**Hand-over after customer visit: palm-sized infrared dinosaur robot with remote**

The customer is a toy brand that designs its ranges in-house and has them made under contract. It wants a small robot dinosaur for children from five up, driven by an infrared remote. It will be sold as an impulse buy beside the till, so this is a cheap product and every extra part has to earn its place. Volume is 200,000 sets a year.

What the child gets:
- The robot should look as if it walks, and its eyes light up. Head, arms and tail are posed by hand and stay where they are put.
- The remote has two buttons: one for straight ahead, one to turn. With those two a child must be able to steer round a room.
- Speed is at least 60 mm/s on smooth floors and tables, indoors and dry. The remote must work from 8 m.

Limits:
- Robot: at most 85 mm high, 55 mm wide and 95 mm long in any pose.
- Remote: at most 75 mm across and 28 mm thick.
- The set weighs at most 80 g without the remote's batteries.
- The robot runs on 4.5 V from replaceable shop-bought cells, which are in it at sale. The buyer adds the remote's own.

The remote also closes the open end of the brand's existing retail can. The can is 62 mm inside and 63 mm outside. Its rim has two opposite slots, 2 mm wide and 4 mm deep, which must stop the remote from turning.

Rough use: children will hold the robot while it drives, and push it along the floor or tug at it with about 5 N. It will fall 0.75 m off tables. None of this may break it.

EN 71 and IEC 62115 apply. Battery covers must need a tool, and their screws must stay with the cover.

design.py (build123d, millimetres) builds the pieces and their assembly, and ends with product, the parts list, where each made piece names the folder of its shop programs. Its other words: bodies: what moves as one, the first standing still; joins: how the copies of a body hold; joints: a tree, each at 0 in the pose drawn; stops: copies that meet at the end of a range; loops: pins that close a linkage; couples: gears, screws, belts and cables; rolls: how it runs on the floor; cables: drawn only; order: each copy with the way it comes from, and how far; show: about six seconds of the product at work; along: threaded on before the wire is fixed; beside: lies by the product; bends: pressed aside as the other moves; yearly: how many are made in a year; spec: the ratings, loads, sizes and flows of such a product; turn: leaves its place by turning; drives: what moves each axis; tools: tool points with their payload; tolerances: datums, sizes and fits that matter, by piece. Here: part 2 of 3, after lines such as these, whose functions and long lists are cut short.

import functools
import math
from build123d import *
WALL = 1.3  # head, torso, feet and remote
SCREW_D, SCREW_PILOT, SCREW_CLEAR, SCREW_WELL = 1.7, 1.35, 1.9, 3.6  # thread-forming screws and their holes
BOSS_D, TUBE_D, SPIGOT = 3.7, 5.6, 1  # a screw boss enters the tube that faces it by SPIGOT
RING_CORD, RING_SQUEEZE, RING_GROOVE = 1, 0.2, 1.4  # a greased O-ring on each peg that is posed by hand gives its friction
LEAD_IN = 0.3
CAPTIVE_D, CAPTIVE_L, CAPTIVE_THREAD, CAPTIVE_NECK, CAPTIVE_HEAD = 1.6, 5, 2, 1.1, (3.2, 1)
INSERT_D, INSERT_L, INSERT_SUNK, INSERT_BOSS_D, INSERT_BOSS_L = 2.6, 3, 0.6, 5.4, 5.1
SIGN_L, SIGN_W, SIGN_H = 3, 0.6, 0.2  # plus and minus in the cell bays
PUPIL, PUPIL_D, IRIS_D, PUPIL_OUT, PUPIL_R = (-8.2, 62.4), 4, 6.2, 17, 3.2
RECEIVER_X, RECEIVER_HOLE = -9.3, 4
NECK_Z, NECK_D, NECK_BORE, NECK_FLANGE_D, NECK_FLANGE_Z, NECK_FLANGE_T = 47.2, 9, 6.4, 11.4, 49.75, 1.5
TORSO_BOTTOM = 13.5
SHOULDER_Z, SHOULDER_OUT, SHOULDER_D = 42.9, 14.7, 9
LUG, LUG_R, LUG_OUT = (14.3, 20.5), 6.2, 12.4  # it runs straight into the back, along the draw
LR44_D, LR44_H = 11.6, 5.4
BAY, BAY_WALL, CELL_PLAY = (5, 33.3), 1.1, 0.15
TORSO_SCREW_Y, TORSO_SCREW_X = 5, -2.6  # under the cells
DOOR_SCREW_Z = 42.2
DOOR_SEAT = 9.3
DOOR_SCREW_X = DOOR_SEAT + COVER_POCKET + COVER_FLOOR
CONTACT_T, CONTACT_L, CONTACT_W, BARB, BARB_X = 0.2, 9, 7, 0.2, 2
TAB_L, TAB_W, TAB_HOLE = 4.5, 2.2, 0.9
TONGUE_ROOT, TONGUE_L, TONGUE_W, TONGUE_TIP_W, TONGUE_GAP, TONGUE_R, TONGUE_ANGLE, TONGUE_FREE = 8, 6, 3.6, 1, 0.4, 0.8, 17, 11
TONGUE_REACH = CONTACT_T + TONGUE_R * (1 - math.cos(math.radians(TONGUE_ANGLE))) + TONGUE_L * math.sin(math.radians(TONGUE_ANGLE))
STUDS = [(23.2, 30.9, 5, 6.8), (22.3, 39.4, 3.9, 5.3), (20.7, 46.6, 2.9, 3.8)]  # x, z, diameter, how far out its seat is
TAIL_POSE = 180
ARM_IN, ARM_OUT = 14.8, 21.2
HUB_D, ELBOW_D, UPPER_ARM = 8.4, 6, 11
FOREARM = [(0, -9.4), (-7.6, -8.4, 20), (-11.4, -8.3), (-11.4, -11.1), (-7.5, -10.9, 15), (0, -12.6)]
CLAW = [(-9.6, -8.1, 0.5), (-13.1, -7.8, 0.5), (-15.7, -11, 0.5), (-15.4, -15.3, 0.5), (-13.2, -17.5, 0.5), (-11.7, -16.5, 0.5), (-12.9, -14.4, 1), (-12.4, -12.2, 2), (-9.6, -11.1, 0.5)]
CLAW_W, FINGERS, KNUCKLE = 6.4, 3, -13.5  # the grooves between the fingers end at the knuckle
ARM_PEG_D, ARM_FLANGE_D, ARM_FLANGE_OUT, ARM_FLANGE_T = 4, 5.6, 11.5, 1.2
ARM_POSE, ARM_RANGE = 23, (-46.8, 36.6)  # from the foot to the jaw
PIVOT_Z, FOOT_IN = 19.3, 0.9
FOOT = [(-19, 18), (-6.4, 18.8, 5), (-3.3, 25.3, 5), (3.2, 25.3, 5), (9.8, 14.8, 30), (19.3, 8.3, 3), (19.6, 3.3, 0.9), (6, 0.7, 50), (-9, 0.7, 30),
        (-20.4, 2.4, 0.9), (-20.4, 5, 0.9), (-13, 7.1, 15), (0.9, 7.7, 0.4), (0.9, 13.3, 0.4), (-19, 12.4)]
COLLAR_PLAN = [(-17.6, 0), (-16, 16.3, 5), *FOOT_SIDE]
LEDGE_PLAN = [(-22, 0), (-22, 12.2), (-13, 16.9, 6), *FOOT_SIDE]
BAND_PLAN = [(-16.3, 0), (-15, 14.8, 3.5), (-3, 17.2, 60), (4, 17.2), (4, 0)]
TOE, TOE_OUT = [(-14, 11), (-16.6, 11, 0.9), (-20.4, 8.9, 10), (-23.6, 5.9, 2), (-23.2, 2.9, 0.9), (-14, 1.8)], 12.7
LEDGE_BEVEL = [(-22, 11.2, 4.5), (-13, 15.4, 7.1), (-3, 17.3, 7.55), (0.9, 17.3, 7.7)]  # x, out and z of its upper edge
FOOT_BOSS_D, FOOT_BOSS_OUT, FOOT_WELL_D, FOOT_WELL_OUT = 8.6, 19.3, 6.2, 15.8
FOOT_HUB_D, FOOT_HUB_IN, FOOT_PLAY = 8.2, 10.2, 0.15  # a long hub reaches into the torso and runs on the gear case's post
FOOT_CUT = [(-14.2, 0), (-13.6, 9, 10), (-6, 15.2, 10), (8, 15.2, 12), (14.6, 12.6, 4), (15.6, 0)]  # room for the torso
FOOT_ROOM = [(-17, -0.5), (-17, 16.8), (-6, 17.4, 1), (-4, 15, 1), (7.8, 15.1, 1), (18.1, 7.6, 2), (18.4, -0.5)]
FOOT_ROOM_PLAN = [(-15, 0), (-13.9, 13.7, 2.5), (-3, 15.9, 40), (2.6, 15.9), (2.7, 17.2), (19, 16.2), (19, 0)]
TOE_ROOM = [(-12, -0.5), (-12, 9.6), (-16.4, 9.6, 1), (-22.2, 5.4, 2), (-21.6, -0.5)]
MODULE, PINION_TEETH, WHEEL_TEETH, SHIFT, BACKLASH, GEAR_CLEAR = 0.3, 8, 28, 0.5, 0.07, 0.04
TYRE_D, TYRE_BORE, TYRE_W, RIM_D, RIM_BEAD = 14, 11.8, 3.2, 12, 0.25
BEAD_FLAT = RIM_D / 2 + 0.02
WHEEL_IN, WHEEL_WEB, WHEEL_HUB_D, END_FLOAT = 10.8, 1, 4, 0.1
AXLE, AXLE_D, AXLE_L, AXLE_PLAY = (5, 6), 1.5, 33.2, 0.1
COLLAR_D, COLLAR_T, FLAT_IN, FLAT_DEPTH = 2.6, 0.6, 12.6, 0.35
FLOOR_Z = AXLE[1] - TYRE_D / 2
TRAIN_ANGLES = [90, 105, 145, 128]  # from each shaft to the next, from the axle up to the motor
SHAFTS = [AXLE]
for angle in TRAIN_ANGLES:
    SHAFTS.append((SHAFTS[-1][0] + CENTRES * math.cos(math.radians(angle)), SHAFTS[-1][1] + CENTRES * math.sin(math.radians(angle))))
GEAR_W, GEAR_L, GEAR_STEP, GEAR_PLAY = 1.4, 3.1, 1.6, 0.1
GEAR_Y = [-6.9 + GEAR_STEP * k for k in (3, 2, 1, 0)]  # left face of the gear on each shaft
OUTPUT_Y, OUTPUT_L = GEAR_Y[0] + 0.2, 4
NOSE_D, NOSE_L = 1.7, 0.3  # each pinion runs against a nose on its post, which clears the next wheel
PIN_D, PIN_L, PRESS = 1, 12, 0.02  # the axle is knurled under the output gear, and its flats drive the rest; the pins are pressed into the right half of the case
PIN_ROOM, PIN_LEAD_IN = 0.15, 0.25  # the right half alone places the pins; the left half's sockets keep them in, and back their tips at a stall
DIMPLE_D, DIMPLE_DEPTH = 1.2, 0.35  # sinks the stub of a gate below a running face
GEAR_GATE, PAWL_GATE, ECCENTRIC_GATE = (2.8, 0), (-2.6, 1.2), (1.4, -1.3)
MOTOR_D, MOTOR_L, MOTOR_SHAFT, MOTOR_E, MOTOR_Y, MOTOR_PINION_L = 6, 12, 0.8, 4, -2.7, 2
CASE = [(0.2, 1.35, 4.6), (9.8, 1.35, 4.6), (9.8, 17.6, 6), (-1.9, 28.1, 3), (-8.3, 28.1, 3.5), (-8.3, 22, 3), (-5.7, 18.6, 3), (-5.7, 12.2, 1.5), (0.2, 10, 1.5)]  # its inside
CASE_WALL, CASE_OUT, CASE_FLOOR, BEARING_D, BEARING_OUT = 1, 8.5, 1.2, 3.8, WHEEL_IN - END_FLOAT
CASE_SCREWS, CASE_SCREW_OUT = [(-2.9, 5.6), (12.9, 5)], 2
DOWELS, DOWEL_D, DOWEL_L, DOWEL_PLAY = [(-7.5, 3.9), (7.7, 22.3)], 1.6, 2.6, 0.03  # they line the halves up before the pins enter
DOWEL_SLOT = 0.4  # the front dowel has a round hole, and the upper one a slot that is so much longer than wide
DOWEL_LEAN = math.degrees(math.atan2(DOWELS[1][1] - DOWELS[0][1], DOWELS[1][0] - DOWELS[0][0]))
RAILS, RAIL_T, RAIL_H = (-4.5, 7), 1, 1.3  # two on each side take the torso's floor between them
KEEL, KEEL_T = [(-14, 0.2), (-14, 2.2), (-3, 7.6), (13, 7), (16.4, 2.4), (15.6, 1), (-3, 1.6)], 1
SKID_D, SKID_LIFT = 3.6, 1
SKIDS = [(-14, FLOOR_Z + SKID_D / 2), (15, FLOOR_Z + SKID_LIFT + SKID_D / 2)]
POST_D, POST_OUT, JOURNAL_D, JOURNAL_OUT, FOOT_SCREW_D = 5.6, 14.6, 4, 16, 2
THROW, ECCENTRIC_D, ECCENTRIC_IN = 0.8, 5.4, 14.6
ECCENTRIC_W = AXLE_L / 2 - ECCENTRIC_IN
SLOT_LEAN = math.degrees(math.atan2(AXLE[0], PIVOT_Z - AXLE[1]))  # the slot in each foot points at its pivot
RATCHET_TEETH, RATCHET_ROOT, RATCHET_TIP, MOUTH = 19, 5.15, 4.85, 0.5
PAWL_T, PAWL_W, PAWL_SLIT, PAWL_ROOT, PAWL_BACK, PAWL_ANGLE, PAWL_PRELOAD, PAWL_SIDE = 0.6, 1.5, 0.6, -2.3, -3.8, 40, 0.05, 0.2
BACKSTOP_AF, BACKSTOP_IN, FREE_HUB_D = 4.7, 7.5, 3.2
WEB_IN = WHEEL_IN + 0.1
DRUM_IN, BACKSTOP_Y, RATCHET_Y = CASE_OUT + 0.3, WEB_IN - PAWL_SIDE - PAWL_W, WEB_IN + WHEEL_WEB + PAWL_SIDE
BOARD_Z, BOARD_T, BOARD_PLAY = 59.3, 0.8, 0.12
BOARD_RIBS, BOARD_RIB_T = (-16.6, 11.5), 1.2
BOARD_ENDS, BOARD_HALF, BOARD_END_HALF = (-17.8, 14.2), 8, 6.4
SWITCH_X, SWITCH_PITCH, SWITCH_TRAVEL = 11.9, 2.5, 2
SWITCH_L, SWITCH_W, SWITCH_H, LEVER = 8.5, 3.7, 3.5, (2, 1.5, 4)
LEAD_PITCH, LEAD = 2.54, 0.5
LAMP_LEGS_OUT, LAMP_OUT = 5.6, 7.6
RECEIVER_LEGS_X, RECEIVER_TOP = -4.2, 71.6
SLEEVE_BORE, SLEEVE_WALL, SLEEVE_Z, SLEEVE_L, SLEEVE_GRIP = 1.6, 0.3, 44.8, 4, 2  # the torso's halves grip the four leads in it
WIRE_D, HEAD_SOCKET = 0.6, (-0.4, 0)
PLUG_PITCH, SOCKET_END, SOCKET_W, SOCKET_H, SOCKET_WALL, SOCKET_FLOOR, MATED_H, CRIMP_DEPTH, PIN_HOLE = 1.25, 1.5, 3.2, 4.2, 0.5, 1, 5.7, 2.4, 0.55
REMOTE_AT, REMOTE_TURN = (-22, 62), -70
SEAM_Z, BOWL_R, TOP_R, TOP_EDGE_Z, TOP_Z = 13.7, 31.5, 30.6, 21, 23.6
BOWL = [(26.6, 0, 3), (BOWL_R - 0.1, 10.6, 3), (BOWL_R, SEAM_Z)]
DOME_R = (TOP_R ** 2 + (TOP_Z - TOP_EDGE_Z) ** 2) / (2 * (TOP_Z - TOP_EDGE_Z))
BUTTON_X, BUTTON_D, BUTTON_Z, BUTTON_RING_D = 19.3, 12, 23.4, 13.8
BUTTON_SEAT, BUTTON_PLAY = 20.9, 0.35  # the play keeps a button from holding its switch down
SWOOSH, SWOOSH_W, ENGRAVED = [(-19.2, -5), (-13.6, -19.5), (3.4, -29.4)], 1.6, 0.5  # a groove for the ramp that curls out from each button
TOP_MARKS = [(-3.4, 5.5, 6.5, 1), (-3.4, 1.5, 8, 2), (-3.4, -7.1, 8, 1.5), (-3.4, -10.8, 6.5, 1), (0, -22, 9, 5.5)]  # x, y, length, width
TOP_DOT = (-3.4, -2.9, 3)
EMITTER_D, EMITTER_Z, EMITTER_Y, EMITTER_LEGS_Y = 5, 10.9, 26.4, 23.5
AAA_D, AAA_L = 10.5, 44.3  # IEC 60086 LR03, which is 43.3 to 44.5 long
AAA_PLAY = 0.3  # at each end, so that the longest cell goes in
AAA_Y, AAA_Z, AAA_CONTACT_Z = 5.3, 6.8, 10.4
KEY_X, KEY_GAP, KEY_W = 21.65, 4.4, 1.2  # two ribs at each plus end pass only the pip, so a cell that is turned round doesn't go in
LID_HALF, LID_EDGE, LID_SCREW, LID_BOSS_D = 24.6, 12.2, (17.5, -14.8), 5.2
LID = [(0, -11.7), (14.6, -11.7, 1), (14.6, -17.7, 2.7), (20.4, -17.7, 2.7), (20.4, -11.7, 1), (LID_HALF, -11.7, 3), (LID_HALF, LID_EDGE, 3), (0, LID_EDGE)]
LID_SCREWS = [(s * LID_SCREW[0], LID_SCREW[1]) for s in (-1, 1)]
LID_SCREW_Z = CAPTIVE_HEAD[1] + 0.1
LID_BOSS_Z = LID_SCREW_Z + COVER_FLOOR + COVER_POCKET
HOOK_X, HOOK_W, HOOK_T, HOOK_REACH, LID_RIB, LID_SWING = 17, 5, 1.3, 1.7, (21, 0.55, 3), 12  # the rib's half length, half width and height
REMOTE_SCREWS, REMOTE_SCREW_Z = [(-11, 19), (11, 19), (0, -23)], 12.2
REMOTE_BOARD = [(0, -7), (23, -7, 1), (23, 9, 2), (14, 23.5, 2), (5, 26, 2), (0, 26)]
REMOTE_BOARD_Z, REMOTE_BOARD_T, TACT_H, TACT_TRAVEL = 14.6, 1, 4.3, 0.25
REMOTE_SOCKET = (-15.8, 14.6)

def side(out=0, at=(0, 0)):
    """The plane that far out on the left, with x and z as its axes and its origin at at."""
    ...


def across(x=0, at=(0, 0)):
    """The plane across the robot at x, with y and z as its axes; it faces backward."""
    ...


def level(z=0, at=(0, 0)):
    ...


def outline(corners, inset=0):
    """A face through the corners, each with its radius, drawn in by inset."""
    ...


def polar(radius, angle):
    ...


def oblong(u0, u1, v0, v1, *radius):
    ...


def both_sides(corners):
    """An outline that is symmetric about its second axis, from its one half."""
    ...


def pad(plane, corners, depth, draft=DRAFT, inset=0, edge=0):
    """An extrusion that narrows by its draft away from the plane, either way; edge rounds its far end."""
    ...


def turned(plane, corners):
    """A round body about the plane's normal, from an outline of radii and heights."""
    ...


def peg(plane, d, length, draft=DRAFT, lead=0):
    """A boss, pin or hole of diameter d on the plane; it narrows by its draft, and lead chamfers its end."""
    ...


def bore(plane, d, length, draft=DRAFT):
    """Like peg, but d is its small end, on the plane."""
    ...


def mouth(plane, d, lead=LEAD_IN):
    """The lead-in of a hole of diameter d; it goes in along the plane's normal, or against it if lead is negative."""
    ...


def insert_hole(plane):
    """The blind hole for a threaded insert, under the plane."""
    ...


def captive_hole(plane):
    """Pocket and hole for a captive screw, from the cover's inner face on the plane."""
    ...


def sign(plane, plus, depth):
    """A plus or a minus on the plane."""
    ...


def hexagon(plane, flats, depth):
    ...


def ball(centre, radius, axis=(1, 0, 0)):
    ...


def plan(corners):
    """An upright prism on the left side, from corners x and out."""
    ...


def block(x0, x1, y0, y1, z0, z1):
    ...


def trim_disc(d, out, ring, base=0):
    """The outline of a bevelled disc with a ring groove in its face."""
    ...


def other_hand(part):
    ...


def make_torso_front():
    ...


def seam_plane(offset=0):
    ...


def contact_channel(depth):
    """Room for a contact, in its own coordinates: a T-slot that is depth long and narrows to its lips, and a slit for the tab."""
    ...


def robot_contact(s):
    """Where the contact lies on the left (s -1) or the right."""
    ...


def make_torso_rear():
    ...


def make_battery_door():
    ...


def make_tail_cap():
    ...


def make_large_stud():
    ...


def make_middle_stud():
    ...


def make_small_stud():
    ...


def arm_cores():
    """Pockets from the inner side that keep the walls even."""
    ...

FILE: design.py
@functools.cache
def make_arm_left():
    shank, flange = ARM_PEG_D / 2, ARM_FLANGE_OUT - ARM_FLANGE_T
    with BuildPart() as arm:
        add(pad(side(ARM_IN), CLAW, CLAW_W, edge=0.3))
        for k in range(1, FINGERS):
            out = ARM_IN + CLAW_W * k / FINGERS
            add(block(-20, KNUCKLE, -out - 0.2, -out + 0.2, -20, -5) - pad(side(ARM_IN), CLAW, CLAW_W, inset=0.3), mode=Mode.SUBTRACT)
        add(pad(side(ARM_IN), FOREARM, 5.4, edge=0.7))
        add(pad(side(ARM_IN), [(-2.6, 0), (-2.1, -UPPER_ARM), (2.1, -UPPER_ARM), (2.6, 0)], 4.9, edge=0.9))
        add(turned(side(), trim_disc(HUB_D, ARM_OUT, 4.2, ARM_IN)))
        add(turned(side(0, (0, -UPPER_ARM)), trim_disc(ELBOW_D, ARM_OUT - 0.4, 3.1, ARM_IN)))
        add(turned(side(), [(0, flange), (ARM_FLANGE_D / 2, flange), (ARM_FLANGE_D / 2, ARM_FLANGE_OUT), (shank, ARM_FLANGE_OUT), (shank, ARM_IN), (0, ARM_IN)]))
        for pocket in arm_cores():
            add(pocket, mode=Mode.SUBTRACT)
    return arm.part


def make_arm_right():
    return other_hand(make_arm_left())


def ledge_bevel():
    """What the sloping facet takes off the ledge under the band."""
    sections = [across(x) * outline([(-out + 0.4, z + 0.25), (-out - 3, z - 1.9), (-out - 3, z + 0.25)]).outer_wire() for x, out, z in LEDGE_BEVEL]
    return Solid.make_loft(sections, ruled=True)


@functools.cache
def foot_outside():
    """Collar and sole with a sunken band between them, the toe, and the boss round the pivot screw."""
    with BuildPart() as foot:
        add(pad(side(FOOT_IN), FOOT, 20))
        add((plan(COLLAR_PLAN) & block(-30, 30, -30, 0, 10, 30)) + (plan(LEDGE_PLAN) & block(-30, 30, -30, 0, -1, 10)), mode=Mode.INTERSECT)
        outer = [face for face in foot.faces() if face.geom_type == GeomType.PLANE and abs(face.normal_at().Z) < 1e-4 and face.normal_at().Y < -0.04
                 or face.geom_type == GeomType.CYLINDER and abs(face.axis_of_rotation.direction.Z) > 0.99]
        rim = [edge for face in outer for edge in face.edges()]
        fillet([edge for edge in rim if sum(edge.is_same(other) for other in rim) == 1 and edge.center().Y < -FOOT_IN - 0.1], 0.35)
        add(ledge_bevel(), mode=Mode.SUBTRACT)
        add(pad(side(FOOT_IN), oblong(-18, 3, 4, 15), 20) & plan(BAND_PLAN))
        add(pad(side(FOOT_IN), TOE, TOE_OUT - FOOT_IN, edge=0.6))
        add(turned(side(0, (0, PIVOT_Z)), [(0, 16), (FOOT_BOSS_D / 2 + 0.1, 16), (FOOT_BOSS_D / 2, FOOT_BOSS_OUT, 0.6), (0, FOOT_BOSS_OUT)]))
        add(foot_well(), mode=Mode.SUBTRACT)
    return foot.part


def foot_well():
    radius = FOOT_WELL_D / 2
    return turned(side(0, (0, PIVOT_Z)), [(0, FOOT_WELL_OUT), (radius - 0.2, FOOT_WELL_OUT), (radius, FOOT_BOSS_OUT - 0.3),
                                          (radius + 0.5, FOOT_BOSS_OUT + 0.2), (0, FOOT_BOSS_OUT + 0.2)])


@functools.cache
def foot_room():
    """The foot's hollow and its cut-out for the torso, round the hub and the two cheeks of the eccentric's slot."""
    slot, half, hub = side(0, AXLE).rotated((0, -SLOT_LEAN, 0)), ECCENTRIC_D / 2 + 0.12, side(FOOT_HUB_IN, (0, PIVOT_Z))
    with BuildPart() as room:
        add(pad(side(), FOOT_ROOM, 19) & plan(FOOT_ROOM_PLAN))
        add(pad(side(), TOE_ROOM, TOE_OUT - WALL))
        add(plan(FOOT_CUT) & pad(side(), oblong(-20, 20, 9, 30), 19))
        add(turned(hub, [(0, 0), (FOOT_HUB_D / 2 - 0.1 - LEAD_IN, 0), (FOOT_HUB_D / 2 - 0.1, LEAD_IN), (FOOT_HUB_D / 2, 7), (0, 7)]), mode=Mode.SUBTRACT)
        add(pad(slot.offset(ECCENTRIC_IN), oblong(-half - 1.1, half + 1.1, -2.2, 1.8), 4, 0), mode=Mode.SUBTRACT)
        add(pad(slot.offset(ECCENTRIC_IN - 1), oblong(-half, half, -half - 1.1, half + 1.1, half - 0.1), ECCENTRIC_W + 1.4, 0))
        add(peg(side(CASE_OUT, (0, PIVOT_Z)), POST_D + FOOT_PLAY, POST_OUT + 0.1 - CASE_OUT, 0.55))
        add(mouth(hub, POST_D + FOOT_PLAY - 0.05))
        add(peg(side(POST_OUT, (0, PIVOT_Z)), JOURNAL_D + FOOT_PLAY, JOURNAL_OUT - POST_OUT, 0))
    return room.part


@functools.cache
def make_foot_left():
    with BuildPart() as foot:
        add(foot_outside())
        add(foot_room(), mode=Mode.SUBTRACT)
    return foot.part


def make_foot_right():
    return other_hand(make_foot_left())


# Drive. The z of a round piece runs along its shaft.


def teeth(count, shift, addendum, dedendum, flare=0):
    """The face of an involute gear, 20 degrees, with a tooth on its x axis. Under the base circle each flank spreads by flare."""
    pressure, pitch = math.radians(20), MODULE * count / 2
    base, root, tip = pitch * math.cos(pressure), pitch + MODULE * (shift - dedendum), pitch + MODULE * (shift + addendum)
    thick = MODULE * (math.pi / 2 + 2 * shift * math.tan(pressure)) - BACKLASH / 2

    def involute(radius):
        angle = math.acos(min(base / radius, 1))
        return math.tan(angle) - angle

    def flank(tooth, hand, radius):
        half = thick / 2 / pitch + involute(pitch) - involute(radius) + flare / radius * (radius < base)
        return Vector(radius, 0).rotate(Axis.Z, 360 * tooth / count + hand * math.degrees(half))

    edges = []
    for k in range(count):
        for hand in (-1, 1):
            edges.append(Edge.make_three_point_arc(*(flank(k, hand, radius) for radius in (base, (base + tip) / 2, tip))))
            edges.append(Edge.make_line(flank(k, hand, root), flank(k, hand, base)))
        edges += [Edge.make_line(flank(k, -1, tip), flank(k, 1, tip)), Edge.make_line(flank(k, 1, root), flank(k + 1, -1, root))]
    return Face(Wire(edges))


def pinion_teeth():
    return teeth(PINION_TEETH, SHIFT, 0.75, 1.5)


def wheel_teeth():
    return teeth(WHEEL_TEETH, -SHIFT, 1.1, 1.25, 0.05)


def dimple(at, z, way):
    """The hollow round a gate, in the face at z; it goes in that way."""
    return peg(level(z, at), DIMPLE_D, way * DIMPLE_DEPTH, 20)


def flat(z0, z1):
    """What a flat takes off the axle, on its +y side."""
    return block(-AXLE_D, AXLE_D, AXLE_D / 2 - FLAT_DEPTH, AXLE_D, z0, z1)


def axle_seat(z0, z1, keyed):
    """A pressed bore that the axle enters at z0, flatted from keyed on."""
    return peg(level(z0), AXLE_D - PRESS, z1 - z0, 0) - flat(keyed, z1 + 1) + mouth(level(z0), AXLE_D - PRESS)


def make_motor_pinion():
    with BuildPart() as pinion:
        extrude(pinion_teeth(), amount=MOTOR_PINION_L, dir=(0, 0, 1))
        Hole((MOTOR_SHAFT - PRESS) / 2)  # the knurl on the motor's shaft bites into it
        add(mouth(level(MOTOR_PINION_L), MOTOR_SHAFT - PRESS, -0.1), mode=Mode.SUBTRACT)
    return pinion.part


def make_compound_gear():
    with BuildPart() as gear:
        extrude(wheel_teeth(), amount=GEAR_W, dir=(0, 0, 1))
        extrude(pinion_teeth(), amount=GEAR_L, dir=(0, 0, 1))
        Hole((PIN_D + GEAR_CLEAR) / 2)
        add(mouth(level(GEAR_L), PIN_D + GEAR_CLEAR, -0.15), mode=Mode.SUBTRACT)
        add(dimple(GEAR_GATE, 0, 1), mode=Mode.SUBTRACT)
    return gear.part


def make_output_gear():
    with BuildPart() as gear:
        extrude(wheel_teeth(), amount=GEAR_W, dir=(0, 0, 1))
        add(peg(Plane.XY, WHEEL_HUB_D, OUTPUT_L, lead=LEAD_IN))
        Hole((AXLE_D - PRESS) / 2)
        add(mouth(level(OUTPUT_L), AXLE_D - PRESS, -LEAD_IN), mode=Mode.SUBTRACT)
        add(dimple(GEAR_GATE, 0, 1), mode=Mode.SUBTRACT)
    return gear.part


def axle_profile():
    """Radii and heights of the axle as headed, about its middle."""
    radius, end, collar = AXLE_D / 2, AXLE_L / 2, OUTPUT_Y + OUTPUT_L
    return [(0, -end), (radius - 0.2, -end), (radius, LEAD_IN - end), (radius, collar), (COLLAR_D / 2, collar), (COLLAR_D / 2, collar + COLLAR_T), (radius, collar + COLLAR_T),
            (radius, end - LEAD_IN), (radius - 0.2, end), (0, end)]


def make_axle():
    with BuildPart() as axle:
        add(turned(Plane.XY, axle_profile()))
        for s in (-1, 1):
            add(flat(s * FLAT_IN, s * AXLE_L), mode=Mode.SUBTRACT)
    return axle.part


def make_gear_pin():
    with BuildPart() as pin:
        Cylinder(PIN_D / 2, PIN_L, align=(Align.CENTER, Align.CENTER, Align.MIN))
        chamfer(pin.edges().filter_by(GeomType.CIRCLE), PIN_D / 10)
    return pin.part


def bead(radius):
    """The ring round a rim that keeps its tyre on."""
    return [(radius, TYRE_W / 2 - 0.5), (radius + RIM_BEAD, TYRE_W / 2), (radius, TYRE_W / 2 + 0.5)]


def wheel_blank(drum=0):
    """drum lengthens the rim inward. The gate lies on a flat of the bead, under the tyre."""
    rim = RIM_D / 2
    blank = turned(Plane.XY, [(0, -drum), (rim, -drum), *bead(rim), (rim, TYRE_W - LEAD_IN), (rim - 0.15, TYRE_W), (0, TYRE_W)])
    return blank - block(BEAD_FLAT, RIM_D, -rim, rim, 0, TYRE_W)


def make_fixed_wheel():
    end = ECCENTRIC_IN - WHEEL_IN
    with BuildPart() as wheel:
        add(wheel_blank())
        with BuildSketch():
            Circle(RATCHET_TIP)
            Circle(WHEEL_HUB_D / 2, mode=Mode.SUBTRACT)
        extrude(amount=TYRE_W - WALL, mode=Mode.SUBTRACT)
        add(peg(level(TYRE_W), WHEEL_HUB_D, end - TYRE_W))
        add(axle_seat(0, end, FLAT_IN - WHEEL_IN), mode=Mode.SUBTRACT)
    return wheel.part


def make_ratchet_wheel():
    """It runs free on the axle, on a hub that reaches from the gear case to the ratchet."""
    pitch, drum, web = 360 / RATCHET_TEETH, WHEEL_IN - DRUM_IN, WEB_IN - WHEEL_IN
    inner, outer = BACKSTOP_IN + END_FLOAT - WHEEL_IN, FLAT_IN - END_FLOAT - WHEEL_IN
    with BuildSketch() as ring:
        with BuildLine():
            for k in range(RATCHET_TEETH):
                start, end = k * pitch, (k + 1) * pitch
                ThreePointArc(polar(RATCHET_ROOT, start), polar((RATCHET_ROOT + RATCHET_TIP) / 2, start + pitch / 2), polar(RATCHET_TIP, end))
                Line(polar(RATCHET_TIP, end), polar(RATCHET_ROOT, end))
        make_face()
    with BuildPart() as wheel:
        add(wheel_blank(drum))
        for floor, rim, way in ((web, -drum, -1), (web + WHEEL_WEB, TYRE_W, 1)):
            extrude(level(floor) * ring.sketch.face(), amount=abs(rim - floor), dir=(0, 0, way), mode=Mode.SUBTRACT)
            add(mouth(level(rim), 2 * RATCHET_TIP - 0.1, -way * (MOUTH + 0.05)), mode=Mode.SUBTRACT)  # closes the pawls as they go in
        add(peg(level(web), FREE_HUB_D, inner - web, 0.55, 0.15))
        add(peg(level(web), FREE_HUB_D, outer - web, 0))
        Hole((AXLE_D + AXLE_PLAY) / 2)
        add(mouth(level(inner), AXLE_D + AXLE_PLAY, 0.2), mode=Mode.SUBTRACT)
    return wheel.part

def pawls(nose, way):
    """A hub with two springy pawls, whose tips stop the wheel from turning backward about it. The tips are bevelled at the face nose, that way in."""
    hub, tip = BACKSTOP_AF / 2, RATCHET_ROOT + PAWL_PRELOAD
    under, over, slope = hub + PAWL_SLIT, hub + PAWL_SLIT + PAWL_T, math.tan(math.radians(PAWL_ANGLE))
    half = [(under / slope, under), polar(tip, PAWL_ANGLE), (polar(tip, PAWL_ANGLE)[0] - 0.3, over), (PAWL_BACK, over, 1.5), (PAWL_BACK, 0, 0.8),
            (-hub / math.sqrt(3), -hub), (-PAWL_ROOT, -hub), (-PAWL_ROOT, -under)]
    with BuildPart() as part:
        with BuildSketch():
            add(outline(half + [(-x, -y, *radius) for x, y, *radius in half]))
            with PolarLocations(0, 2):
                with Locations((PAWL_ROOT, hub + PAWL_SLIT / 2)):
                    Circle(PAWL_SLIT / 2, mode=Mode.SUBTRACT)
        extrude(amount=PAWL_W)
        add(turned(level(nose), [(tip - LEAD_IN - 0.1, -way * 0.1), (tip + 0.1, way * (LEAD_IN + 0.1)), (tip + 0.1, -way * 0.1)]), mode=Mode.SUBTRACT)
        add(dimple(PAWL_GATE, nose, way), mode=Mode.SUBTRACT)
    return part.part


def make_ratchet():
    seat, end = FLAT_IN - RATCHET_Y, ECCENTRIC_IN - RATCHET_Y
    with BuildPart() as ratchet:
        add(pawls(0, 1))
        add(peg(level(PAWL_W), WHEEL_HUB_D + 0.3, end - PAWL_W))
        add(peg(Plane.XY, FREE_HUB_D + 0.3, seat, 0), mode=Mode.SUBTRACT)  # over the wheel's hub
        add(axle_seat(seat, end, seat) - flat(seat, end), mode=Mode.SUBTRACT)
    return ratchet.part


def make_backstop():
    """Its hexagon sits in the gear case, and the wheel's hub passes through it."""
    with BuildPart() as backstop:
        add(pawls(PAWL_W, -1))
        add(hexagon(Plane.XY, BACKSTOP_AF, BACKSTOP_IN - BACKSTOP_Y))
        Hole((FREE_HUB_D + 0.3) / 2)
    return backstop.part


def make_tyre():
    with BuildPart() as tyre:
        add(turned(Plane.XY, [(TYRE_BORE / 2, 0), (TYRE_D / 2, 0, 0.5), (TYRE_D / 2, TYRE_W, 0.5), (TYRE_BORE / 2, TYRE_W), *bead(TYRE_BORE / 2)[::-1]]))
    return tyre.part


def o_ring(d):
    with BuildPart() as ring:
        Torus((d + RING_CORD) / 2, RING_CORD / 2)
    return ring.part


def make_small_ring():
    return o_ring(ARM_PEG_D)


def make_neck_ring():
    return o_ring(NECK_D)


def make_eccentric():
    """Its throw lies parallel to the flat, so the two come out opposed."""
    with BuildPart() as eccentric:
        with BuildSketch():
            with Locations((THROW, 0)):
                Circle(ECCENTRIC_D / 2)
        extrude(amount=ECCENTRIC_W)
        chamfer(eccentric.edges().group_by(Axis.Z)[-1], LEAD_IN)
        add(axle_seat(0, ECCENTRIC_W, 0), mode=Mode.SUBTRACT)
        add(dimple(ECCENTRIC_GATE, ECCENTRIC_W, -1), mode=Mode.SUBTRACT)
    return eccentric.part


def case_room():
    return pad(side(), CASE, CASE_OUT - CASE_FLOOR, 0.7)


def case_pilot():
    """For the foot screw."""
    return peg(side(FOOT_WELL_OUT + 1, (0, PIVOT_Z)), 0.8 * FOOT_SCREW_D, -7.4, 0)


@functools.cache
def case_shell():
    """What both halves of the gear case share: tub, keel with its skids, ears for the dowels, rails and foot post."""
    with BuildPart() as shell:
        add(pad(side(), CASE, CASE_OUT, 0.7, -CASE_WALL))
        add(pad(side(), KEEL, KEEL_T))
        for at in SKIDS:
            add(peg(side(0, at), SKID_D, 1.8, lead=0.4))
        for at in DOWELS:
            add(peg(side(0, at), DOWEL_D + 2.2, DOWEL_L - 0.6))
        add(case_room(), mode=Mode.SUBTRACT)
        for z in (TORSO_BOTTOM - RAIL_T - 0.15, TORSO_BOTTOM + WALL + 0.15):
            add(pad(side(CASE_OUT), oblong(*RAILS, z, z + RAIL_T, 0.4), RAIL_H))
        add(peg(side(CASE_OUT, (0, PIVOT_Z)), POST_D, POST_OUT - CASE_OUT, 0.55, 0.2))
        add(peg(side(POST_OUT, (0, PIVOT_Z)), JOURNAL_D, JOURNAL_OUT - POST_OUT, 0, 0.2))
        add(case_pilot(), mode=Mode.SUBTRACT)
    return shell.part


def axle_hole(start):
    """Its mouth is that far out."""
    return peg(side(start, AXLE), AXLE_D + AXLE_PLAY, BEARING_OUT - start, 0) + mouth(side(start, AXLE), AXLE_D + AXLE_PLAY)


def make_case_left():
    floor = CASE_OUT - CASE_FLOOR
    with BuildPart() as case:
        add(case_shell())
        add(peg(side(CASE_OUT, AXLE), BEARING_D, BEARING_OUT - CASE_OUT, lead=LEAD_IN))
        add(axle_hole(floor), mode=Mode.SUBTRACT)
        for at in DOWELS:
            add(peg(side(0, at), DOWEL_D, -DOWEL_L, 0, LEAD_IN))
        for at in CASE_SCREWS:
            add(peg(side(0, at), 4.6, 6.4) - case_room())
            add(peg(side(0, at), SCREW_PILOT, 5.2, 0), mode=Mode.SUBTRACT)
        for at, y, angle in zip(SHAFTS[1:4], GEAR_Y[1:], TRAIN_ANGLES[1:]):
            x, z = polar(1.6, angle + 180)
            add(bore(side(GEAR_PLAY - y, (at[0] + x, at[1] + z)), 1.4, floor + y + 0.2, 0.6))  # the gear's face runs on this post, inside the circle of its gate
            add(peg(side(CASE_OUT, at), 3, 0.9, lead=LEAD_IN))
            add(peg(side(floor, at), PIN_D + PIN_ROOM, CASE_FLOOR + 0.1, 0), mode=Mode.SUBTRACT)
            add(mouth(side(floor, at), PIN_D + PIN_ROOM, PIN_LEAD_IN), mode=Mode.SUBTRACT)
    return case.part


def motor_seat():
    """The motor is pressed in from outside, between four ribs, into a round seat with a lip."""
    grip, plane = (MOTOR_D - 0.1) / 2, side(0, SHAFTS[4])
    with BuildPart() as seat:
        add(turned(Plane.XY, [(0, MOTOR_Y + 2.9), (grip + 0.2, MOTOR_Y + 2.9), (grip + 0.3, CASE_OUT + 1), (0, CASE_OUT + 1)]))
        with Locations((0, 0, MOTOR_Y)):
            with PolarLocations(grip, 4, 45):
                Box(1.5, 0.9, CASE_OUT - MOTOR_Y - 0.6, align=(Align.CENTER, Align.CENTER, Align.MIN), mode=Mode.SUBTRACT)
        add(peg(level(MOTOR_Y), 2 * grip, MOTOR_L, 0))
    return plane * seat.part.solid()


def dowel_slot():
    """It points at the round hole, so that its dowel only keeps the halves from turning."""
    width = DOWEL_D + DOWEL_PLAY
    with BuildPart() as slot:
        with BuildSketch():
            SlotCenterToCenter(DOWEL_SLOT, width, DOWEL_LEAN)
        extrude(amount=DOWEL_L)
        with BuildSketch():
            SlotCenterToCenter(DOWEL_SLOT, width + 2 * LEAD_IN, DOWEL_LEAN)
        extrude(amount=LEAD_IN, taper=45)
    return side(0, DOWELS[1]) * slot.part.solid()


def make_case_right():
    floor, pin_end, thrust = CASE_OUT - CASE_FLOOR, PIN_L - CASE_OUT, OUTPUT_Y + OUTPUT_L + COLLAR_T + END_FLOAT
    with BuildPart() as case:
        add(case_shell())
        add(bore(side(thrust, AXLE), BEARING_D - 0.2, floor - thrust, 0.6))
        add(peg(side(floor, AXLE), BACKSTOP_AF + 2.7, BACKSTOP_IN - floor - 1.1, lead=0.4))
        add(peg(side(CASE_OUT, AXLE), BACKSTOP_AF + 2.7, BACKSTOP_Y - PAWL_SIDE - CASE_OUT))
        add(hexagon(side(BACKSTOP_IN, AXLE), BACKSTOP_AF + 0.1, 2), mode=Mode.SUBTRACT)
        add(mouth(side(BACKSTOP_Y - PAWL_SIDE, AXLE), BACKSTOP_AF + 0.1, -0.45), mode=Mode.SUBTRACT)
        add(axle_hole(thrust), mode=Mode.SUBTRACT)
        add(peg(side(0, DOWELS[0]), DOWEL_D + DOWEL_PLAY, DOWEL_L, 0), mode=Mode.SUBTRACT)
        add(mouth(side(0, DOWELS[0]), DOWEL_D + DOWEL_PLAY), mode=Mode.SUBTRACT)
        add(dowel_slot(), mode=Mode.SUBTRACT)
        for at in CASE_SCREWS:
            add(peg(side(0, at), 4.6, CASE_SCREW_OUT) - case_room())
            add(peg(side(0, at), SCREW_CLEAR, CASE_SCREW_OUT, 0), mode=Mode.SUBTRACT)
        add(bore(side(MOTOR_Y - 0.9, SHAFTS[4]), MOTOR_D + 1.9, 0.9 - MOTOR_Y, 0.6))
        add(bore(side(0, SHAFTS[4]), MOTOR_D + 2.8, floor + 0.2, 0.6))
        for at, y in zip(SHAFTS[1:4], GEAR_Y[1:]):
            end = y + GEAR_L + GEAR_PLAY
            add(bore(side(end + NOSE_L, at), 3.3, floor - end - NOSE_L + 0.2, 0.6))
            add(bore(side(end, at), NOSE_D, NOSE_L))
            add(peg(side(end, at), PIN_D - PRESS * 3 / 4, pin_end - end, 0), mode=Mode.SUBTRACT)
            add(mouth(side(end, at), PIN_D - PRESS * 3 / 4, 0.1), mode=Mode.SUBTRACT)
        add(motor_seat(), mode=Mode.SUBTRACT)
        add(peg(side(MOTOR_Y - 1, SHAFTS[4]), 3.6, 1, 0), mode=Mode.SUBTRACT)
    return other_hand(case.part)


def make_motor_can():
    with BuildPart() as can:
        Cylinder(MOTOR_D / 2, MOTOR_L, align=(Align.CENTER, Align.CENTER, Align.MAX))
        fillet(can.edges().group_by(Axis.Z)[-1], 0.4)
        add(peg(Plane.XY, 2.2, 0.5, 0))
        add(peg(level(-MOTOR_L), MOTOR_D - 1, 0.4, 0), mode=Mode.SUBTRACT)
        with Locations((0, 0, 0.5)):
            Hole(MOTOR_SHAFT / 2 + 0.03, MOTOR_L - 1.5)
    return can.part


def make_motor_shaft():
    with BuildPart() as rotor:
        with Locations((0, 0, MOTOR_E)):
            Cylinder(MOTOR_SHAFT / 2, MOTOR_E + MOTOR_L - 2.1, align=(Align.CENTER, Align.CENTER, Align.MAX))
        chamfer(rotor.edges().group_by(Axis.Z)[-1], 0.1)
    return rotor.part


# Electrics


def contact_outline():
    half, tab = CONTACT_W / 2, TAB_W / 2
    edge = [(-TAB_L, tab, 0.6), (0, tab, 0.4), (0, half, 0.4), (BARB_X - 1, half), (BARB_X, half + BARB), (BARB_X + 0.1, half), (CONTACT_L, half, 0.4)]
    return [(x, -y, *radius) for x, y, *radius in edge] + edge[::-1]


def make_contact():
    """A plate with a tapered spring tongue, a solder tab, and two barbs that bite into its slot."""
    tongue_start = TONGUE_ROOT - TONGUE_L - math.radians(TONGUE_ANGLE) * (TONGUE_R + CONTACT_T / 2)
    with BuildPart() as contact:
        with BuildSketch():
            add(outline(contact_outline()))
            add(outline(oblong(tongue_start - TONGUE_GAP, TONGUE_ROOT, -TONGUE_W / 2 - TONGUE_GAP, TONGUE_W / 2 + TONGUE_GAP)), mode=Mode.SUBTRACT)
            with Locations((TAB_W / 2 - TAB_L, 0)):
                Circle(TAB_HOLE / 2, mode=Mode.SUBTRACT)
        extrude(amount=CONTACT_T)
        with BuildSketch(Plane.YZ.offset(TONGUE_ROOT)):
            Rectangle(TONGUE_W, CONTACT_T, align=(Align.CENTER, Align.MIN))
        bend = Axis((TONGUE_ROOT, 0, CONTACT_T + TONGUE_R), (0, 1, 0))
        revolve(axis=bend, revolution_arc=TONGUE_ANGLE)
        tip = TONGUE_ROOT - TONGUE_L
        taper = [(TONGUE_ROOT, -TONGUE_W / 2), (TONGUE_ROOT, TONGUE_W / 2), (tip, TONGUE_TIP_W / 2), (tip, -TONGUE_TIP_W / 2)]
        add(pad(Plane.XY, taper, CONTACT_T, 0).rotate(bend, TONGUE_ANGLE))
    return contact.part


def make_button_cell():
    with BuildPart() as cell:
        add(turned(Plane.XY, [(0, 0), (LR44_D / 2, 0, 0.4), (LR44_D / 2, LR44_H - 0.4, 0.6), (4.4, LR44_H - 0.4), (4.2, LR44_H), (0, LR44_H)]))
    return cell.part


def make_aaa_cell():
    with BuildPart() as cell:
        add(turned(Plane.XY, [(0, 0), (5.15, 0, 0.4), (5.15, AAA_L - 1.2, 0.4), (1.85, AAA_L - 1.2), (1.85, AAA_L), (0, AAA_L)]))
    return cell.part


def make_lead_sleeve():
    with BuildPart() as sleeve:
        Cylinder(SLEEVE_BORE / 2 + SLEEVE_WALL, SLEEVE_L, align=(Align.CENTER, Align.CENTER, Align.MIN))
        Hole(SLEEVE_BORE / 2)
    return sleeve.part


def head_board_outline():
    (front, back), (rib0, rib1) = BOARD_ENDS, BOARD_RIBS
    a, b = rib0 + BOARD_RIB_T / 2 + 0.1, rib1 - BOARD_RIB_T / 2 - 0.1
    half = [(front, BOARD_END_HALF), (a, BOARD_END_HALF), (a + 0.6, BOARD_HALF), (b - 0.6, BOARD_HALF), (b, BOARD_END_HALF), (back, BOARD_END_HALF)]
    return half + [(x, -y) for x, y in half[::-1]]


def socket_pins(ways):
    return [(k - (ways - 1) / 2) * PLUG_PITCH for k in range(ways)]


def head_board_holes():
    """x, y and diameter, by part. The right lamp is the left one turned round; each has its cathode first."""
    lamps = {f"{hand} lamp": [(PUPIL[0] + k * s * LEAD_PITCH / 2, s * LAMP_LEGS_OUT, 0.9) for k in (-1, 1)] for hand, s in (("left", -1), ("right", 1))}
    return {"switch": [(SWITCH_X, k * SWITCH_PITCH, 0.9) for k in (-1, 0, 1)], "receiver": [(RECEIVER_LEGS_X, k * LEAD_PITCH, 0.9) for k in (-1, 0, 1)],
            **lamps, "socket": [(HEAD_SOCKET[0], HEAD_SOCKET[1] + y, PIN_HOLE) for y in socket_pins(4)]}


def remote_board_holes():
    return {"screws": [(x, y, 2.2) for x, y in REMOTE_SCREWS[:2]], "emitter": [(k * LEAD_PITCH / 2, EMITTER_LEGS_Y, 0.9) for k in (-1, 1)],
            "socket": [(REMOTE_SOCKET[0] + x, REMOTE_SOCKET[1], PIN_HOLE) for x in socket_pins(2)]}


def bare_board(corners, thickness, holes):
    with BuildPart() as board:
        with BuildSketch():
            add(outline(corners))
            for x, y, d in (hole for group in holes.values() for hole in group):
                with Locations((x, y)):
                    Circle(d / 2, mode=Mode.SUBTRACT)
        extrude(amount=thickness)
    return board.part


def make_head_board():
    return bare_board(head_board_outline(), BOARD_T, head_board_holes())


def make_remote_board():
    return bare_board(both_sides(REMOTE_BOARD), REMOTE_BOARD_T, remote_board_holes())


def plug_nose(ways, grip=0.0):
    """The part of a plug that enters its socket, with the key on one side."""
    half, wide = socket_pins(ways)[-1] + SOCKET_END - SOCKET_WALL - grip, SOCKET_W / 2 - SOCKET_WALL - grip
    return block(-half, half, -wide, wide, -SOCKET_H, -SOCKET_FLOOR) + block(-half + 0.6, half - 0.6, 0, SOCKET_W / 2, -SOCKET_H, -SOCKET_FLOOR - 1)


def socket(ways):
    """It hangs under z = 0, with its pins along x."""
    half = socket_pins(ways)[-1] + SOCKET_END
    with BuildPart() as body:
        add(block(-half, half, -SOCKET_W / 2, SOCKET_W / 2, -SOCKET_H, 0))
        add(plug_nose(ways, 0.01), mode=Mode.SUBTRACT)
        for x in socket_pins(ways):
            add(peg(level(-SOCKET_FLOOR - 2, (x, 0)), 0.4, SOCKET_FLOOR + 3.8, 0, 0.1))
    return body.part


def plug(ways):
    """As it sits in its socket; the leads are crimped in it."""
    half = socket_pins(ways)[-1] + SOCKET_END - 0.2
    with BuildPart() as body:
        add(plug_nose(ways))
        add(block(-half, half, -SOCKET_W / 2 + 0.2, SOCKET_W / 2, -MATED_H, -SOCKET_H - 0.05))
        add(block(-half + 0.4, half - 0.4, -1, 1, -MATED_H, -SOCKET_H))
        for x in socket_pins(ways):
            add(peg(level(0, (x, 0)), 0.4, -MATED_H, 0), mode=Mode.SUBTRACT)
            add(peg(level(-MATED_H, (x, 0)), WIRE_D + 0.1, CRIMP_DEPTH, 0), mode=Mode.SUBTRACT)
    return body.part


def make_head_socket():
    return socket(4)


def make_head_plug():
    return plug(4)


def make_remote_socket():
    return socket(2)


def make_remote_plug():
    return plug(2)


def lamp(d, length, bend, drop):
    """A leaded lamp that shines along z; its legs turn toward -y at bend behind the flange."""
    with BuildPart() as part:
        add(turned(Plane.XY, [(0, 0), (d / 2 + 0.4, 0), (d / 2 + 0.4, 1), (d / 2, 1), (d / 2, length, d / 2 - 0.05), (0, length)]))
        for x in (-LEAD_PITCH / 2, LEAD_PITCH / 2):
            add(block(x - LEAD / 2, x + LEAD / 2, -LEAD / 2, LEAD / 2, -bend, 0))
            add(block(x - LEAD / 2, x + LEAD / 2, -drop, LEAD / 2, -bend - LEAD / 2, -bend + LEAD / 2))
    return part.part


def make_eye_lamp():
    return lamp(3, 5.2, LAMP_OUT - LAMP_LEGS_OUT, PUPIL[1] - BOARD_Z + 0.6)


def make_emitter():
    return lamp(EMITTER_D, 8.6, EMITTER_Y - EMITTER_LEGS_Y, REMOTE_BOARD_Z + REMOTE_BOARD_T + 0.8 - EMITTER_Z)


def make_receiver():
    """Minicast package, 5 x 6.95 x 4.8. It looks up; the origin is the foot of its dome."""
    legs = RECEIVER_LEGS_X - RECEIVER_X
    with BuildPart() as receiver:
        add(block(-2.75, 4.2, -2.5, 2.5, -2.8, 0))
        add(turned(Plane.XY, [(0, 0), (2, 0), (2, 2, 1.9), (0, 2)]))
        for y in (-LEAD_PITCH, 0, LEAD_PITCH):
            add(block(3, legs, y - LEAD / 2, y + LEAD / 2, -2, -2 + LEAD))
            add(block(legs - LEAD / 2, legs + LEAD / 2, y - LEAD / 2, y + LEAD / 2, BOARD_Z - 0.6 - RECEIVER_TOP, -2 + LEAD))
    return receiver.part


def make_switch_body():
    """Right-angle slide switch; the lever points to -y and slides along x."""
    with BuildPart() as body:
        with Locations(Location((0, 0, SWITCH_W / 2), (90, 0, 0))):
            Box(SWITCH_L - 0.4, SWITCH_W - 0.4, SWITCH_H)  # base
            with Locations((0, 0, 0.4)):
                Box(SWITCH_L, SWITCH_W, SWITCH_H - 0.8)  # steel frame folded round it
            with Locations((0, 0, SWITCH_H / 2)):
                Box(LEVER[0] + SWITCH_TRAVEL + 0.2, LEVER[1] + 0.2, 2, mode=Mode.SUBTRACT)
        with Locations(*[(k * SWITCH_PITCH, 0, -1.2) for k in (-1, 0, 1)]):
            Box(0.6, 0.4, 4)
    return body.part


def make_switch_lever():
    with BuildPart() as lever:
        with Locations(Location((-SWITCH_TRAVEL / 2, 0, SWITCH_W / 2), (90, 0, 0))):
            with Locations((0, 0, SWITCH_H / 2 - 0.95)):
                Box(LEVER[0], LEVER[1], LEVER[2] + 0.95, align=(Align.CENTER, Align.CENTER, Align.MIN))
            with Locations((0, 0, SWITCH_H / 2 + LEVER[2])):
                with GridLocations(LEVER[0] / 3, 0, 2, 1):
                    Box(0.25, LEVER[1], 0.6, mode=Mode.SUBTRACT)  # grip
    return lever.part


def make_tact_body():
    with BuildPart() as body:
        add(block(-3, 3, -3, 3, 0, 3.5))
        with Locations((0, 0, 3.5)):
            Hole(1.85, 0.8 + TACT_TRAVEL)
        with Locations((0, 0, 0.15)):
            with GridLocations(7.4, 4.5, 2, 2):
                Box(1.6, 0.7, 0.3)
    return body.part


def make_tact_plunger():
    with BuildPart() as plunger:
        add(peg(level(2.7), 3.5, TACT_H - 2.7, 0, 0.15))
    return plunger.part


# Screws


def screw(d, length, head_d, head_h, point, washer=0):
    with BuildPart() as part:
        add(turned(Plane.XY, [(0, -length), (d / 2 - 0.5 * min(point, 0.8 * d), -length), (d / 2, point - length), (d / 2, 0), (head_d / 2, 0), (head_d / 2, head_h, 0.55 * head_h), (0, head_h)]))
        if washer:
            add(peg(Plane.XY, washer, 0.5, 0))
        with BuildSketch(level(head_h)):
            Rectangle(0.6 * head_d, 0.16 * head_d)
            Rectangle(0.16 * head_d, 0.6 * head_d)
        extrude(amount=-0.6 * head_h, mode=Mode.SUBTRACT)
    return part.part


def make_screw():
    return screw(SCREW_D, 6, 3.2, 1.4, 1.4)


def make_long_screw():
    return screw(SCREW_D, 8, 3.2, 1.4, 1.4)


def make_foot_screw():
    return screw(FOOT_SCREW_D, 6, 3.6, 1.7, 0.8, washer=5.2)


def make_door_screw():
    with BuildPart() as captive:
        add(screw(CAPTIVE_D, CAPTIVE_L, *CAPTIVE_HEAD, 0.2))
        add(turned(Plane.XY, oblong(CAPTIVE_NECK / 2, CAPTIVE_D, CAPTIVE_THREAD - CAPTIVE_L, 0)), mode=Mode.SUBTRACT)
    return captive.part


def make_door_nut():
    with BuildPart() as nut:
        add(peg(Plane.XY, INSERT_D, -INSERT_L, 0))
        Hole(CAPTIVE_D / 2)
    return nut.part


# Remote


def dome(wall=0.0):
    return ball((0, 0, TOP_Z - DOME_R), DOME_R - wall)


def top_skin(wall=0.0):
    radius, edge = TOP_R - wall, TOP_EDGE_Z - wall + 0.2 * wall
    with BuildPart() as skin:
        with BuildSketch(Plane.XZ) as section:
            with BuildLine():
                Polyline((0, TOP_Z - wall), (0, SEAM_Z - 3 * bool(wall)), (radius + 0.2, SEAM_Z - 3 * bool(wall)), (radius, edge))
                RadiusArc((0, TOP_Z - wall), (radius, edge), DOME_R - wall)
            make_face()
            fillet(section.vertices().sort_by_distance((radius, edge, 0))[0], 2 - wall)
        revolve(axis=Axis.Z)
    return skin.part.solid()


def make_remote_top():
    board_top, inner = REMOTE_BOARD_Z + REMOTE_BOARD_T, BOWL_R - WALL - 0.22
    with BuildPart() as top:
        add(top_skin())
        add(peg(level(SEAM_Z), 2 * inner, -1.2, 3))  # lip
        for s in (-1, 1):
            add(pad(level(SEAM_Z), oblong(s * (TOP_R - 0.5), s * (BOWL_R - 0.05), -0.8, 0.8), 3.4, 3))  # nibs for the can
        add(top_skin(WALL + 0.4), mode=Mode.SUBTRACT)
        add(block(-EMITTER_D / 2 - 0.6, EMITTER_D / 2 + 0.6, 25, 35, SEAM_Z - 2, SEAM_Z), mode=Mode.SUBTRACT)
        for s in (-1, 1):
            add(bore(level(BUTTON_SEAT, (s * BUTTON_X, 0)), BUTTON_D + 3, 3) & top_skin(WALL / 2))
            add(peg(level(BUTTON_SEAT - 2, (s * BUTTON_X, 0)), BUTTON_D + 2.2, 2, 0), mode=Mode.SUBTRACT)
            add(peg(level(BUTTON_SEAT - 2, (s * BUTTON_X, 0)), BUTTON_D + 0.4, 6, 0), mode=Mode.SUBTRACT)
        for at, foot in zip(REMOTE_SCREWS, (board_top, board_top, REMOTE_BOARD_Z)):
            add(bore(level(foot, at), BOSS_D + 0.3, 9) & top_skin(WALL / 2))
            add(peg(level(foot, at), SCREW_PILOT, TOP_EDGE_Z - foot, 0), mode=Mode.SUBTRACT)
        with BuildSketch(level(TOP_EDGE_Z - 1), mode=Mode.PRIVATE) as marks:
            for s in (-1, 1):
                SlotArc(Edge.make_three_point_arc(*((s * x, s * y) for x, y in SWOOSH)), SWOOSH_W)
            for x, y, length, width in TOP_MARKS:
                with Locations((x, y)):
                    Rectangle(length, width)
            with Locations(TOP_DOT[:2]):
                Circle(TOP_DOT[2] / 2)
            with GridLocations(2 * BUTTON_X, 0, 2, 1):
                Circle(BUTTON_RING_D / 2)
        for mark in marks.sketch.faces():
            add(Solid.extrude(mark, (0, 0, 5)) - dome(ENGRAVED), mode=Mode.SUBTRACT)
    return top.part


def make_remote_button():
    """It stands on the plunger of its switch, at z = 0."""
    base = REMOTE_BOARD_Z + REMOTE_BOARD_T + TACT_H
    seat, high, radius = BUTTON_SEAT - BUTTON_PLAY - base, BUTTON_Z - base, BUTTON_D / 2
    with BuildPart() as button:
        add(turned(Plane.XY, [(0, 0), (1.3, 0), (1.35, high - 1.3), (radius - 1.2, high - 1.4), (radius - 1.1, seat - 1), (radius + 0.9, seat - 1), (radius + 0.9, seat),
                              (radius, seat), (radius - 0.05, high - 0.2, 0.7), (0, high)]))
    return button.part


def bowl_skin(wall=0.0):
    rim = SEAM_Z + 2 * bool(wall)
    return turned(Plane.XY, [(0, wall), (BOWL[0][0] - 0.65 * wall, wall, BOWL[0][2] - wall), (BOWL[1][0] - wall, BOWL[1][1] + 0.2 * wall, BOWL[1][2]), (BOWL_R - wall, rim), (0, rim)])


def remote_contact(sx, sy):
    return Plane(origin=(sx * (AAA_L / 2 + TONGUE_REACH), sy * AAA_Y, AAA_CONTACT_Z), x_dir=(0, 0, -1), z_dir=(-sx, 0, 0))


def aaa_bay(wall=0.0):
    half, wide = AAA_L / 2 + (TONGUE_REACH + wall + 0.25 if wall else AAA_PLAY) + 0.05, AAA_Y + AAA_D / 2 + 0.25 + wall
    return pad(level(1), oblong(-half, half, -wide, wide, 0.6 + wall), AAA_Z + AAA_D / 2 + wall - 0.9, 0.7)


def polarity_keys():
    """The two ribs at the plus end of each cell, with a lead-in."""
    top, wall = AAA_Z + AAA_D / 2 + 0.6, AAA_L / 2 + AAA_PLAY + 0.3
    ribs = []
    for s in (-1, 1):
        corners = [(-s * wall, 2.6), (-s * KEY_X, 4), (-s * (KEY_X - 0.1), top), (-s * wall, top)]
        for y in (s * AAA_Y - (KEY_GAP + KEY_W) / 2, s * AAA_Y + (KEY_GAP + KEY_W) / 2):
            ribs.append(pad(side(-20), corners, 40, 0) & pad(level(top), oblong(-30, 30, y - KEY_W / 2 - 0.1, y + KEY_W / 2 + 0.1), -top, 0.6))
    return ribs


def hook_windows(near, far, bottom):
    """Room for the lid's hooks, from y = near to far. The bowl's floor is their catch."""
    return [block(s * HOOK_X - HOOK_W / 2 - 0.3, s * HOOK_X + HOOK_W / 2 + 0.3, near, far, bottom, WALL + HOOK_T + 0.8) for s in (-1, 1)]


def bowl_pockets():
    """All that opens downward: lid recess, cell bay with its keys and signs, contact channels, hook windows, the inserts' holes and screw wells."""
    roof = AAA_Z + AAA_D / 2 + 0.1
    signs = [sign(level(roof + 0.1, (sx * 17, sy * (AAA_Y + 3))), sx != sy, -SIGN_H - 0.1) for sx in (-1, 1) for sy in (-1, 1)]
    tools = [pad(level(-1), both_sides(LID), WALL + 1, 0, -0.15), aaa_bay().cut(*polarity_keys(), *signs), *hook_windows(10, LID_EDGE + 0.15, 1)]
    tools += [remote_contact(sx, sy) * contact_channel(AAA_CONTACT_Z - 1) for sx in (-1, 1) for sy in (-1, 1)]
    tools += [peg(level(1, at), LID_BOSS_D + 0.6, LID_BOSS_Z - 1, 0) + insert_hole(lid_seat(at)) for at in LID_SCREWS]
    return tools + [bore(level(REMOTE_SCREW_Z, at), SCREW_WELL, -14, 0.6) for at in REMOTE_SCREWS]


def lid_seat(at):
    """Where a boss of the lid meets the bowl; it looks down."""
    return Plane(origin=(*at, LID_BOSS_Z), x_dir=(1, 0, 0), z_dir=(0, 0, -1))


def emitter_notch():
    plane, radius = Plane(origin=(0, EMITTER_Y + 0.5, 0), x_dir=(-1, 0, 0), z_dir=(0, 1, 0)), EMITTER_D / 2 + 0.1
    return pad(plane, oblong(-radius, radius, EMITTER_Z - radius, 20, EMITTER_D / 2), 8, 0)


def make_remote_bowl():
    with BuildPart() as bowl:
        add(bowl_skin())
        add(bowl_skin(WALL), mode=Mode.SUBTRACT)
        add(pad(level(1), both_sides(LID), WALL + 0.1, 0, -1.2) & bowl_skin(WALL / 2))
        add(aaa_bay(BAY_WALL) & bowl_skin(WALL / 2))
        for x, y in LID_SCREWS:
            add(peg(level(1, (x, y)), LID_BOSS_D + 2.7, LID_BOSS_Z + 0.1) & bowl_skin(WALL / 2))
            add(peg(level(LID_BOSS_Z, (x, y)), INSERT_BOSS_D, INSERT_BOSS_L))
            add(pad(level(LID_BOSS_Z), oblong(x - 1.6, x + 1.6, y, -AAA_Y - AAA_D / 2 - 0.8), INSERT_BOSS_L - 0.5))
        for s in (-1, 1):
            add(block(s * BUTTON_X - 0.6, s * BUTTON_X + 0.6, -5, 5, AAA_Z + AAA_D / 2 + 0.5, REMOTE_BOARD_Z))  # under each switch
        add(pad(level(1), oblong(-0.75, 0.75, AAA_Y + AAA_D / 2 + 0.8, EMITTER_Y), EMITTER_Z + 1, 0.6) & bowl_skin(WALL / 2))  # takes a knock on the emitter, between its legs
        for at in REMOTE_SCREWS:
            add(bore(level(REMOTE_BOARD_Z, at), TUBE_D, 1 - REMOTE_BOARD_Z, 0.6) & bowl_skin(WALL / 2))
            add(peg(level(REMOTE_SCREW_Z, at), SCREW_CLEAR, 4, 0), mode=Mode.SUBTRACT)
        for tool in [*bowl_pockets(), *hook_windows(LID_EDGE + 0.15, LID_EDGE + HOOK_REACH + 0.4, WALL), emitter_notch()]:
            add(tool, mode=Mode.SUBTRACT)
    return bowl.part

def make_remote_lid():
    (length, width, height), catch = LID_RIB, WALL + 0.05
    hook = [(LID_EDGE - 1.4, WALL - 0.2), (LID_EDGE, WALL - 0.2), (LID_EDGE, catch), (LID_EDGE + HOOK_REACH - LEAD_IN, catch), (LID_EDGE + HOOK_REACH, catch + LEAD_IN),
            (LID_EDGE + HOOK_REACH, catch + HOOK_T), (LID_EDGE - 1.4, catch + HOOK_T)]
    with BuildPart() as lid:
        add(pad(level(WALL), both_sides(LID), -2, 0) & bowl_skin())
        add(pad(level(WALL), oblong(-length, length, -width, width), height))  # between the cells
        for s in (-1, 1):
            add(pad(across(s * HOOK_X - HOOK_W / 2), hook, HOOK_W, 0))
        for at in LID_SCREWS:
            add(peg(level(WALL, at), LID_BOSS_D, LID_BOSS_Z - WALL, lead=LEAD_IN))
            add(captive_hole(lid_seat(at)), mode=Mode.SUBTRACT)
            add(peg(level(LID_SCREW_Z, at), SCREW_WELL - 0.1, -2, 0), mode=Mode.SUBTRACT)
    return lid.part


# Places


def on_shaft(at, y, turn=0):
    """A round piece on a shaft through at, reaching from y toward the right."""
    return Pos(at[0], y, at[1]) * Rot(-90, 0, 0) * Rot(0, 0, turn)


GEAR_TURNS = [0]  # each wheel is turned so that a gap faces a tooth of the pinion that drives it
for angle in TRAIN_ANGLES[::-1]:
    GEAR_TURNS.insert(0, -angle - (180 - (180 - angle - GEAR_TURNS[0]) * PINION_TEETH) / WHEEL_TEETH)
AXLE_TURN = 90 - SLOT_LEAN  # both eccentrics lie along their slots
STAND = Pos(0, 0, -FLOOR_Z)
TAIL_PLACE = STAND * seam_plane().location * Rot(0, 0, TAIL_POSE) * seam_plane().location.inverse()
ARM_PLACE = STAND * Pos(0, 0, SHOULDER_Z) * Rot(0, ARM_POSE, 0)
REMOTE = Pos(*REMOTE_AT) * Rot(0, 0, REMOTE_TURN)
BOARD_TOP, REMOTE_BOARD_TOP = BOARD_Z + BOARD_T, REMOTE_BOARD_Z + REMOTE_BOARD_T

if __name__ == "__main__":
    short, gear, contact, tyre, eccentric, cap = make_screw(), make_compound_gear(), make_contact(), make_tyre(), make_eccentric(), make_tail_cap()
    pin, cell, aaa, eye, foot_screw, long_screw = make_gear_pin(), make_button_cell(), make_aaa_cell(), make_eye_lamp(), make_foot_screw(), make_long_screw()
    ring, captive, insert = make_small_ring(), make_door_screw(), make_door_nut()
    studs, button, tact, plunger = [make_large_stud(), make_middle_stud(), make_small_stud()], make_remote_button(), make_tact_body(), make_tact_plunger()
    seats = [[TAIL_PLACE * side(out, (x, z)).location, TAIL_PLACE * on_shaft((x, z), out)] for x, z, d, out in STUDS]
    assembly = Compound(children=[
        STAND * make_torso_rear(),  # Torso rear-1
        STAND * make_torso_front(),  # Torso front-1
        STAND * make_battery_door(),  # Battery door-1
        STAND * across(DOOR_SCREW_X, (0, DOOR_SCREW_Z)).location * captive,  # Door screw-1
        STAND * across(DOOR_SEAT - INSERT_SUNK, (0, DOOR_SCREW_Z)).location * insert,  # Door nut-1
        *[STAND * robot_contact(s).location * contact for s in (-1, 1)],  # Contact
        *[STAND * on_shaft(BAY, (k - 1.5) * LR44_H) * cell for k in range(3)],  # Button cell
        *[STAND * across(TORSO_SCREW_X, (s * TORSO_SCREW_Y, BAY[1])).location * short for s in (-1, 1)],  # Screw
        *[STAND * place * cap for place in (side(LUG_OUT - 0.1, LUG).location, on_shaft(LUG, LUG_OUT - 0.1))],  # Tail cap
        STAND * make_case_left(),  # Case left-1
        STAND * make_case_right(),  # Case right-1
        *[STAND * on_shaft(at, CASE_SCREW_OUT) * short for at in CASE_SCREWS],  # Screw
        *[STAND * on_shaft(at, -CASE_OUT) * pin for at in SHAFTS[1:4]],  # Gear pin
        *[STAND * on_shaft(SHAFTS[k], GEAR_Y[k], GEAR_TURNS[k]) * gear for k in (1, 2, 3)],  # Compound gear
        STAND * on_shaft(AXLE, OUTPUT_Y, GEAR_TURNS[0]) * make_output_gear(),  # Output gear-1
        STAND * on_shaft(SHAFTS[4], GEAR_Y[3] - 0.1) * make_motor_pinion(),  # Motor pinion-1
        STAND * side(-MOTOR_Y, SHAFTS[4]).location * make_motor_can(),  # Motor can-1
        STAND * side(-MOTOR_Y, SHAFTS[4]).location * make_motor_shaft(),  # Motor shaft-1
        STAND * on_shaft(AXLE, 0, AXLE_TURN) * make_axle(),  # Axle-1
        STAND * side(WHEEL_IN, AXLE).location * Rot(0, 0, 180 - AXLE_TURN) * make_fixed_wheel(),  # Fixed wheel-1
        STAND * on_shaft(AXLE, WHEEL_IN, AXLE_TURN + PAWL_ANGLE - 0.5) * make_ratchet_wheel(),  # Ratchet wheel-1
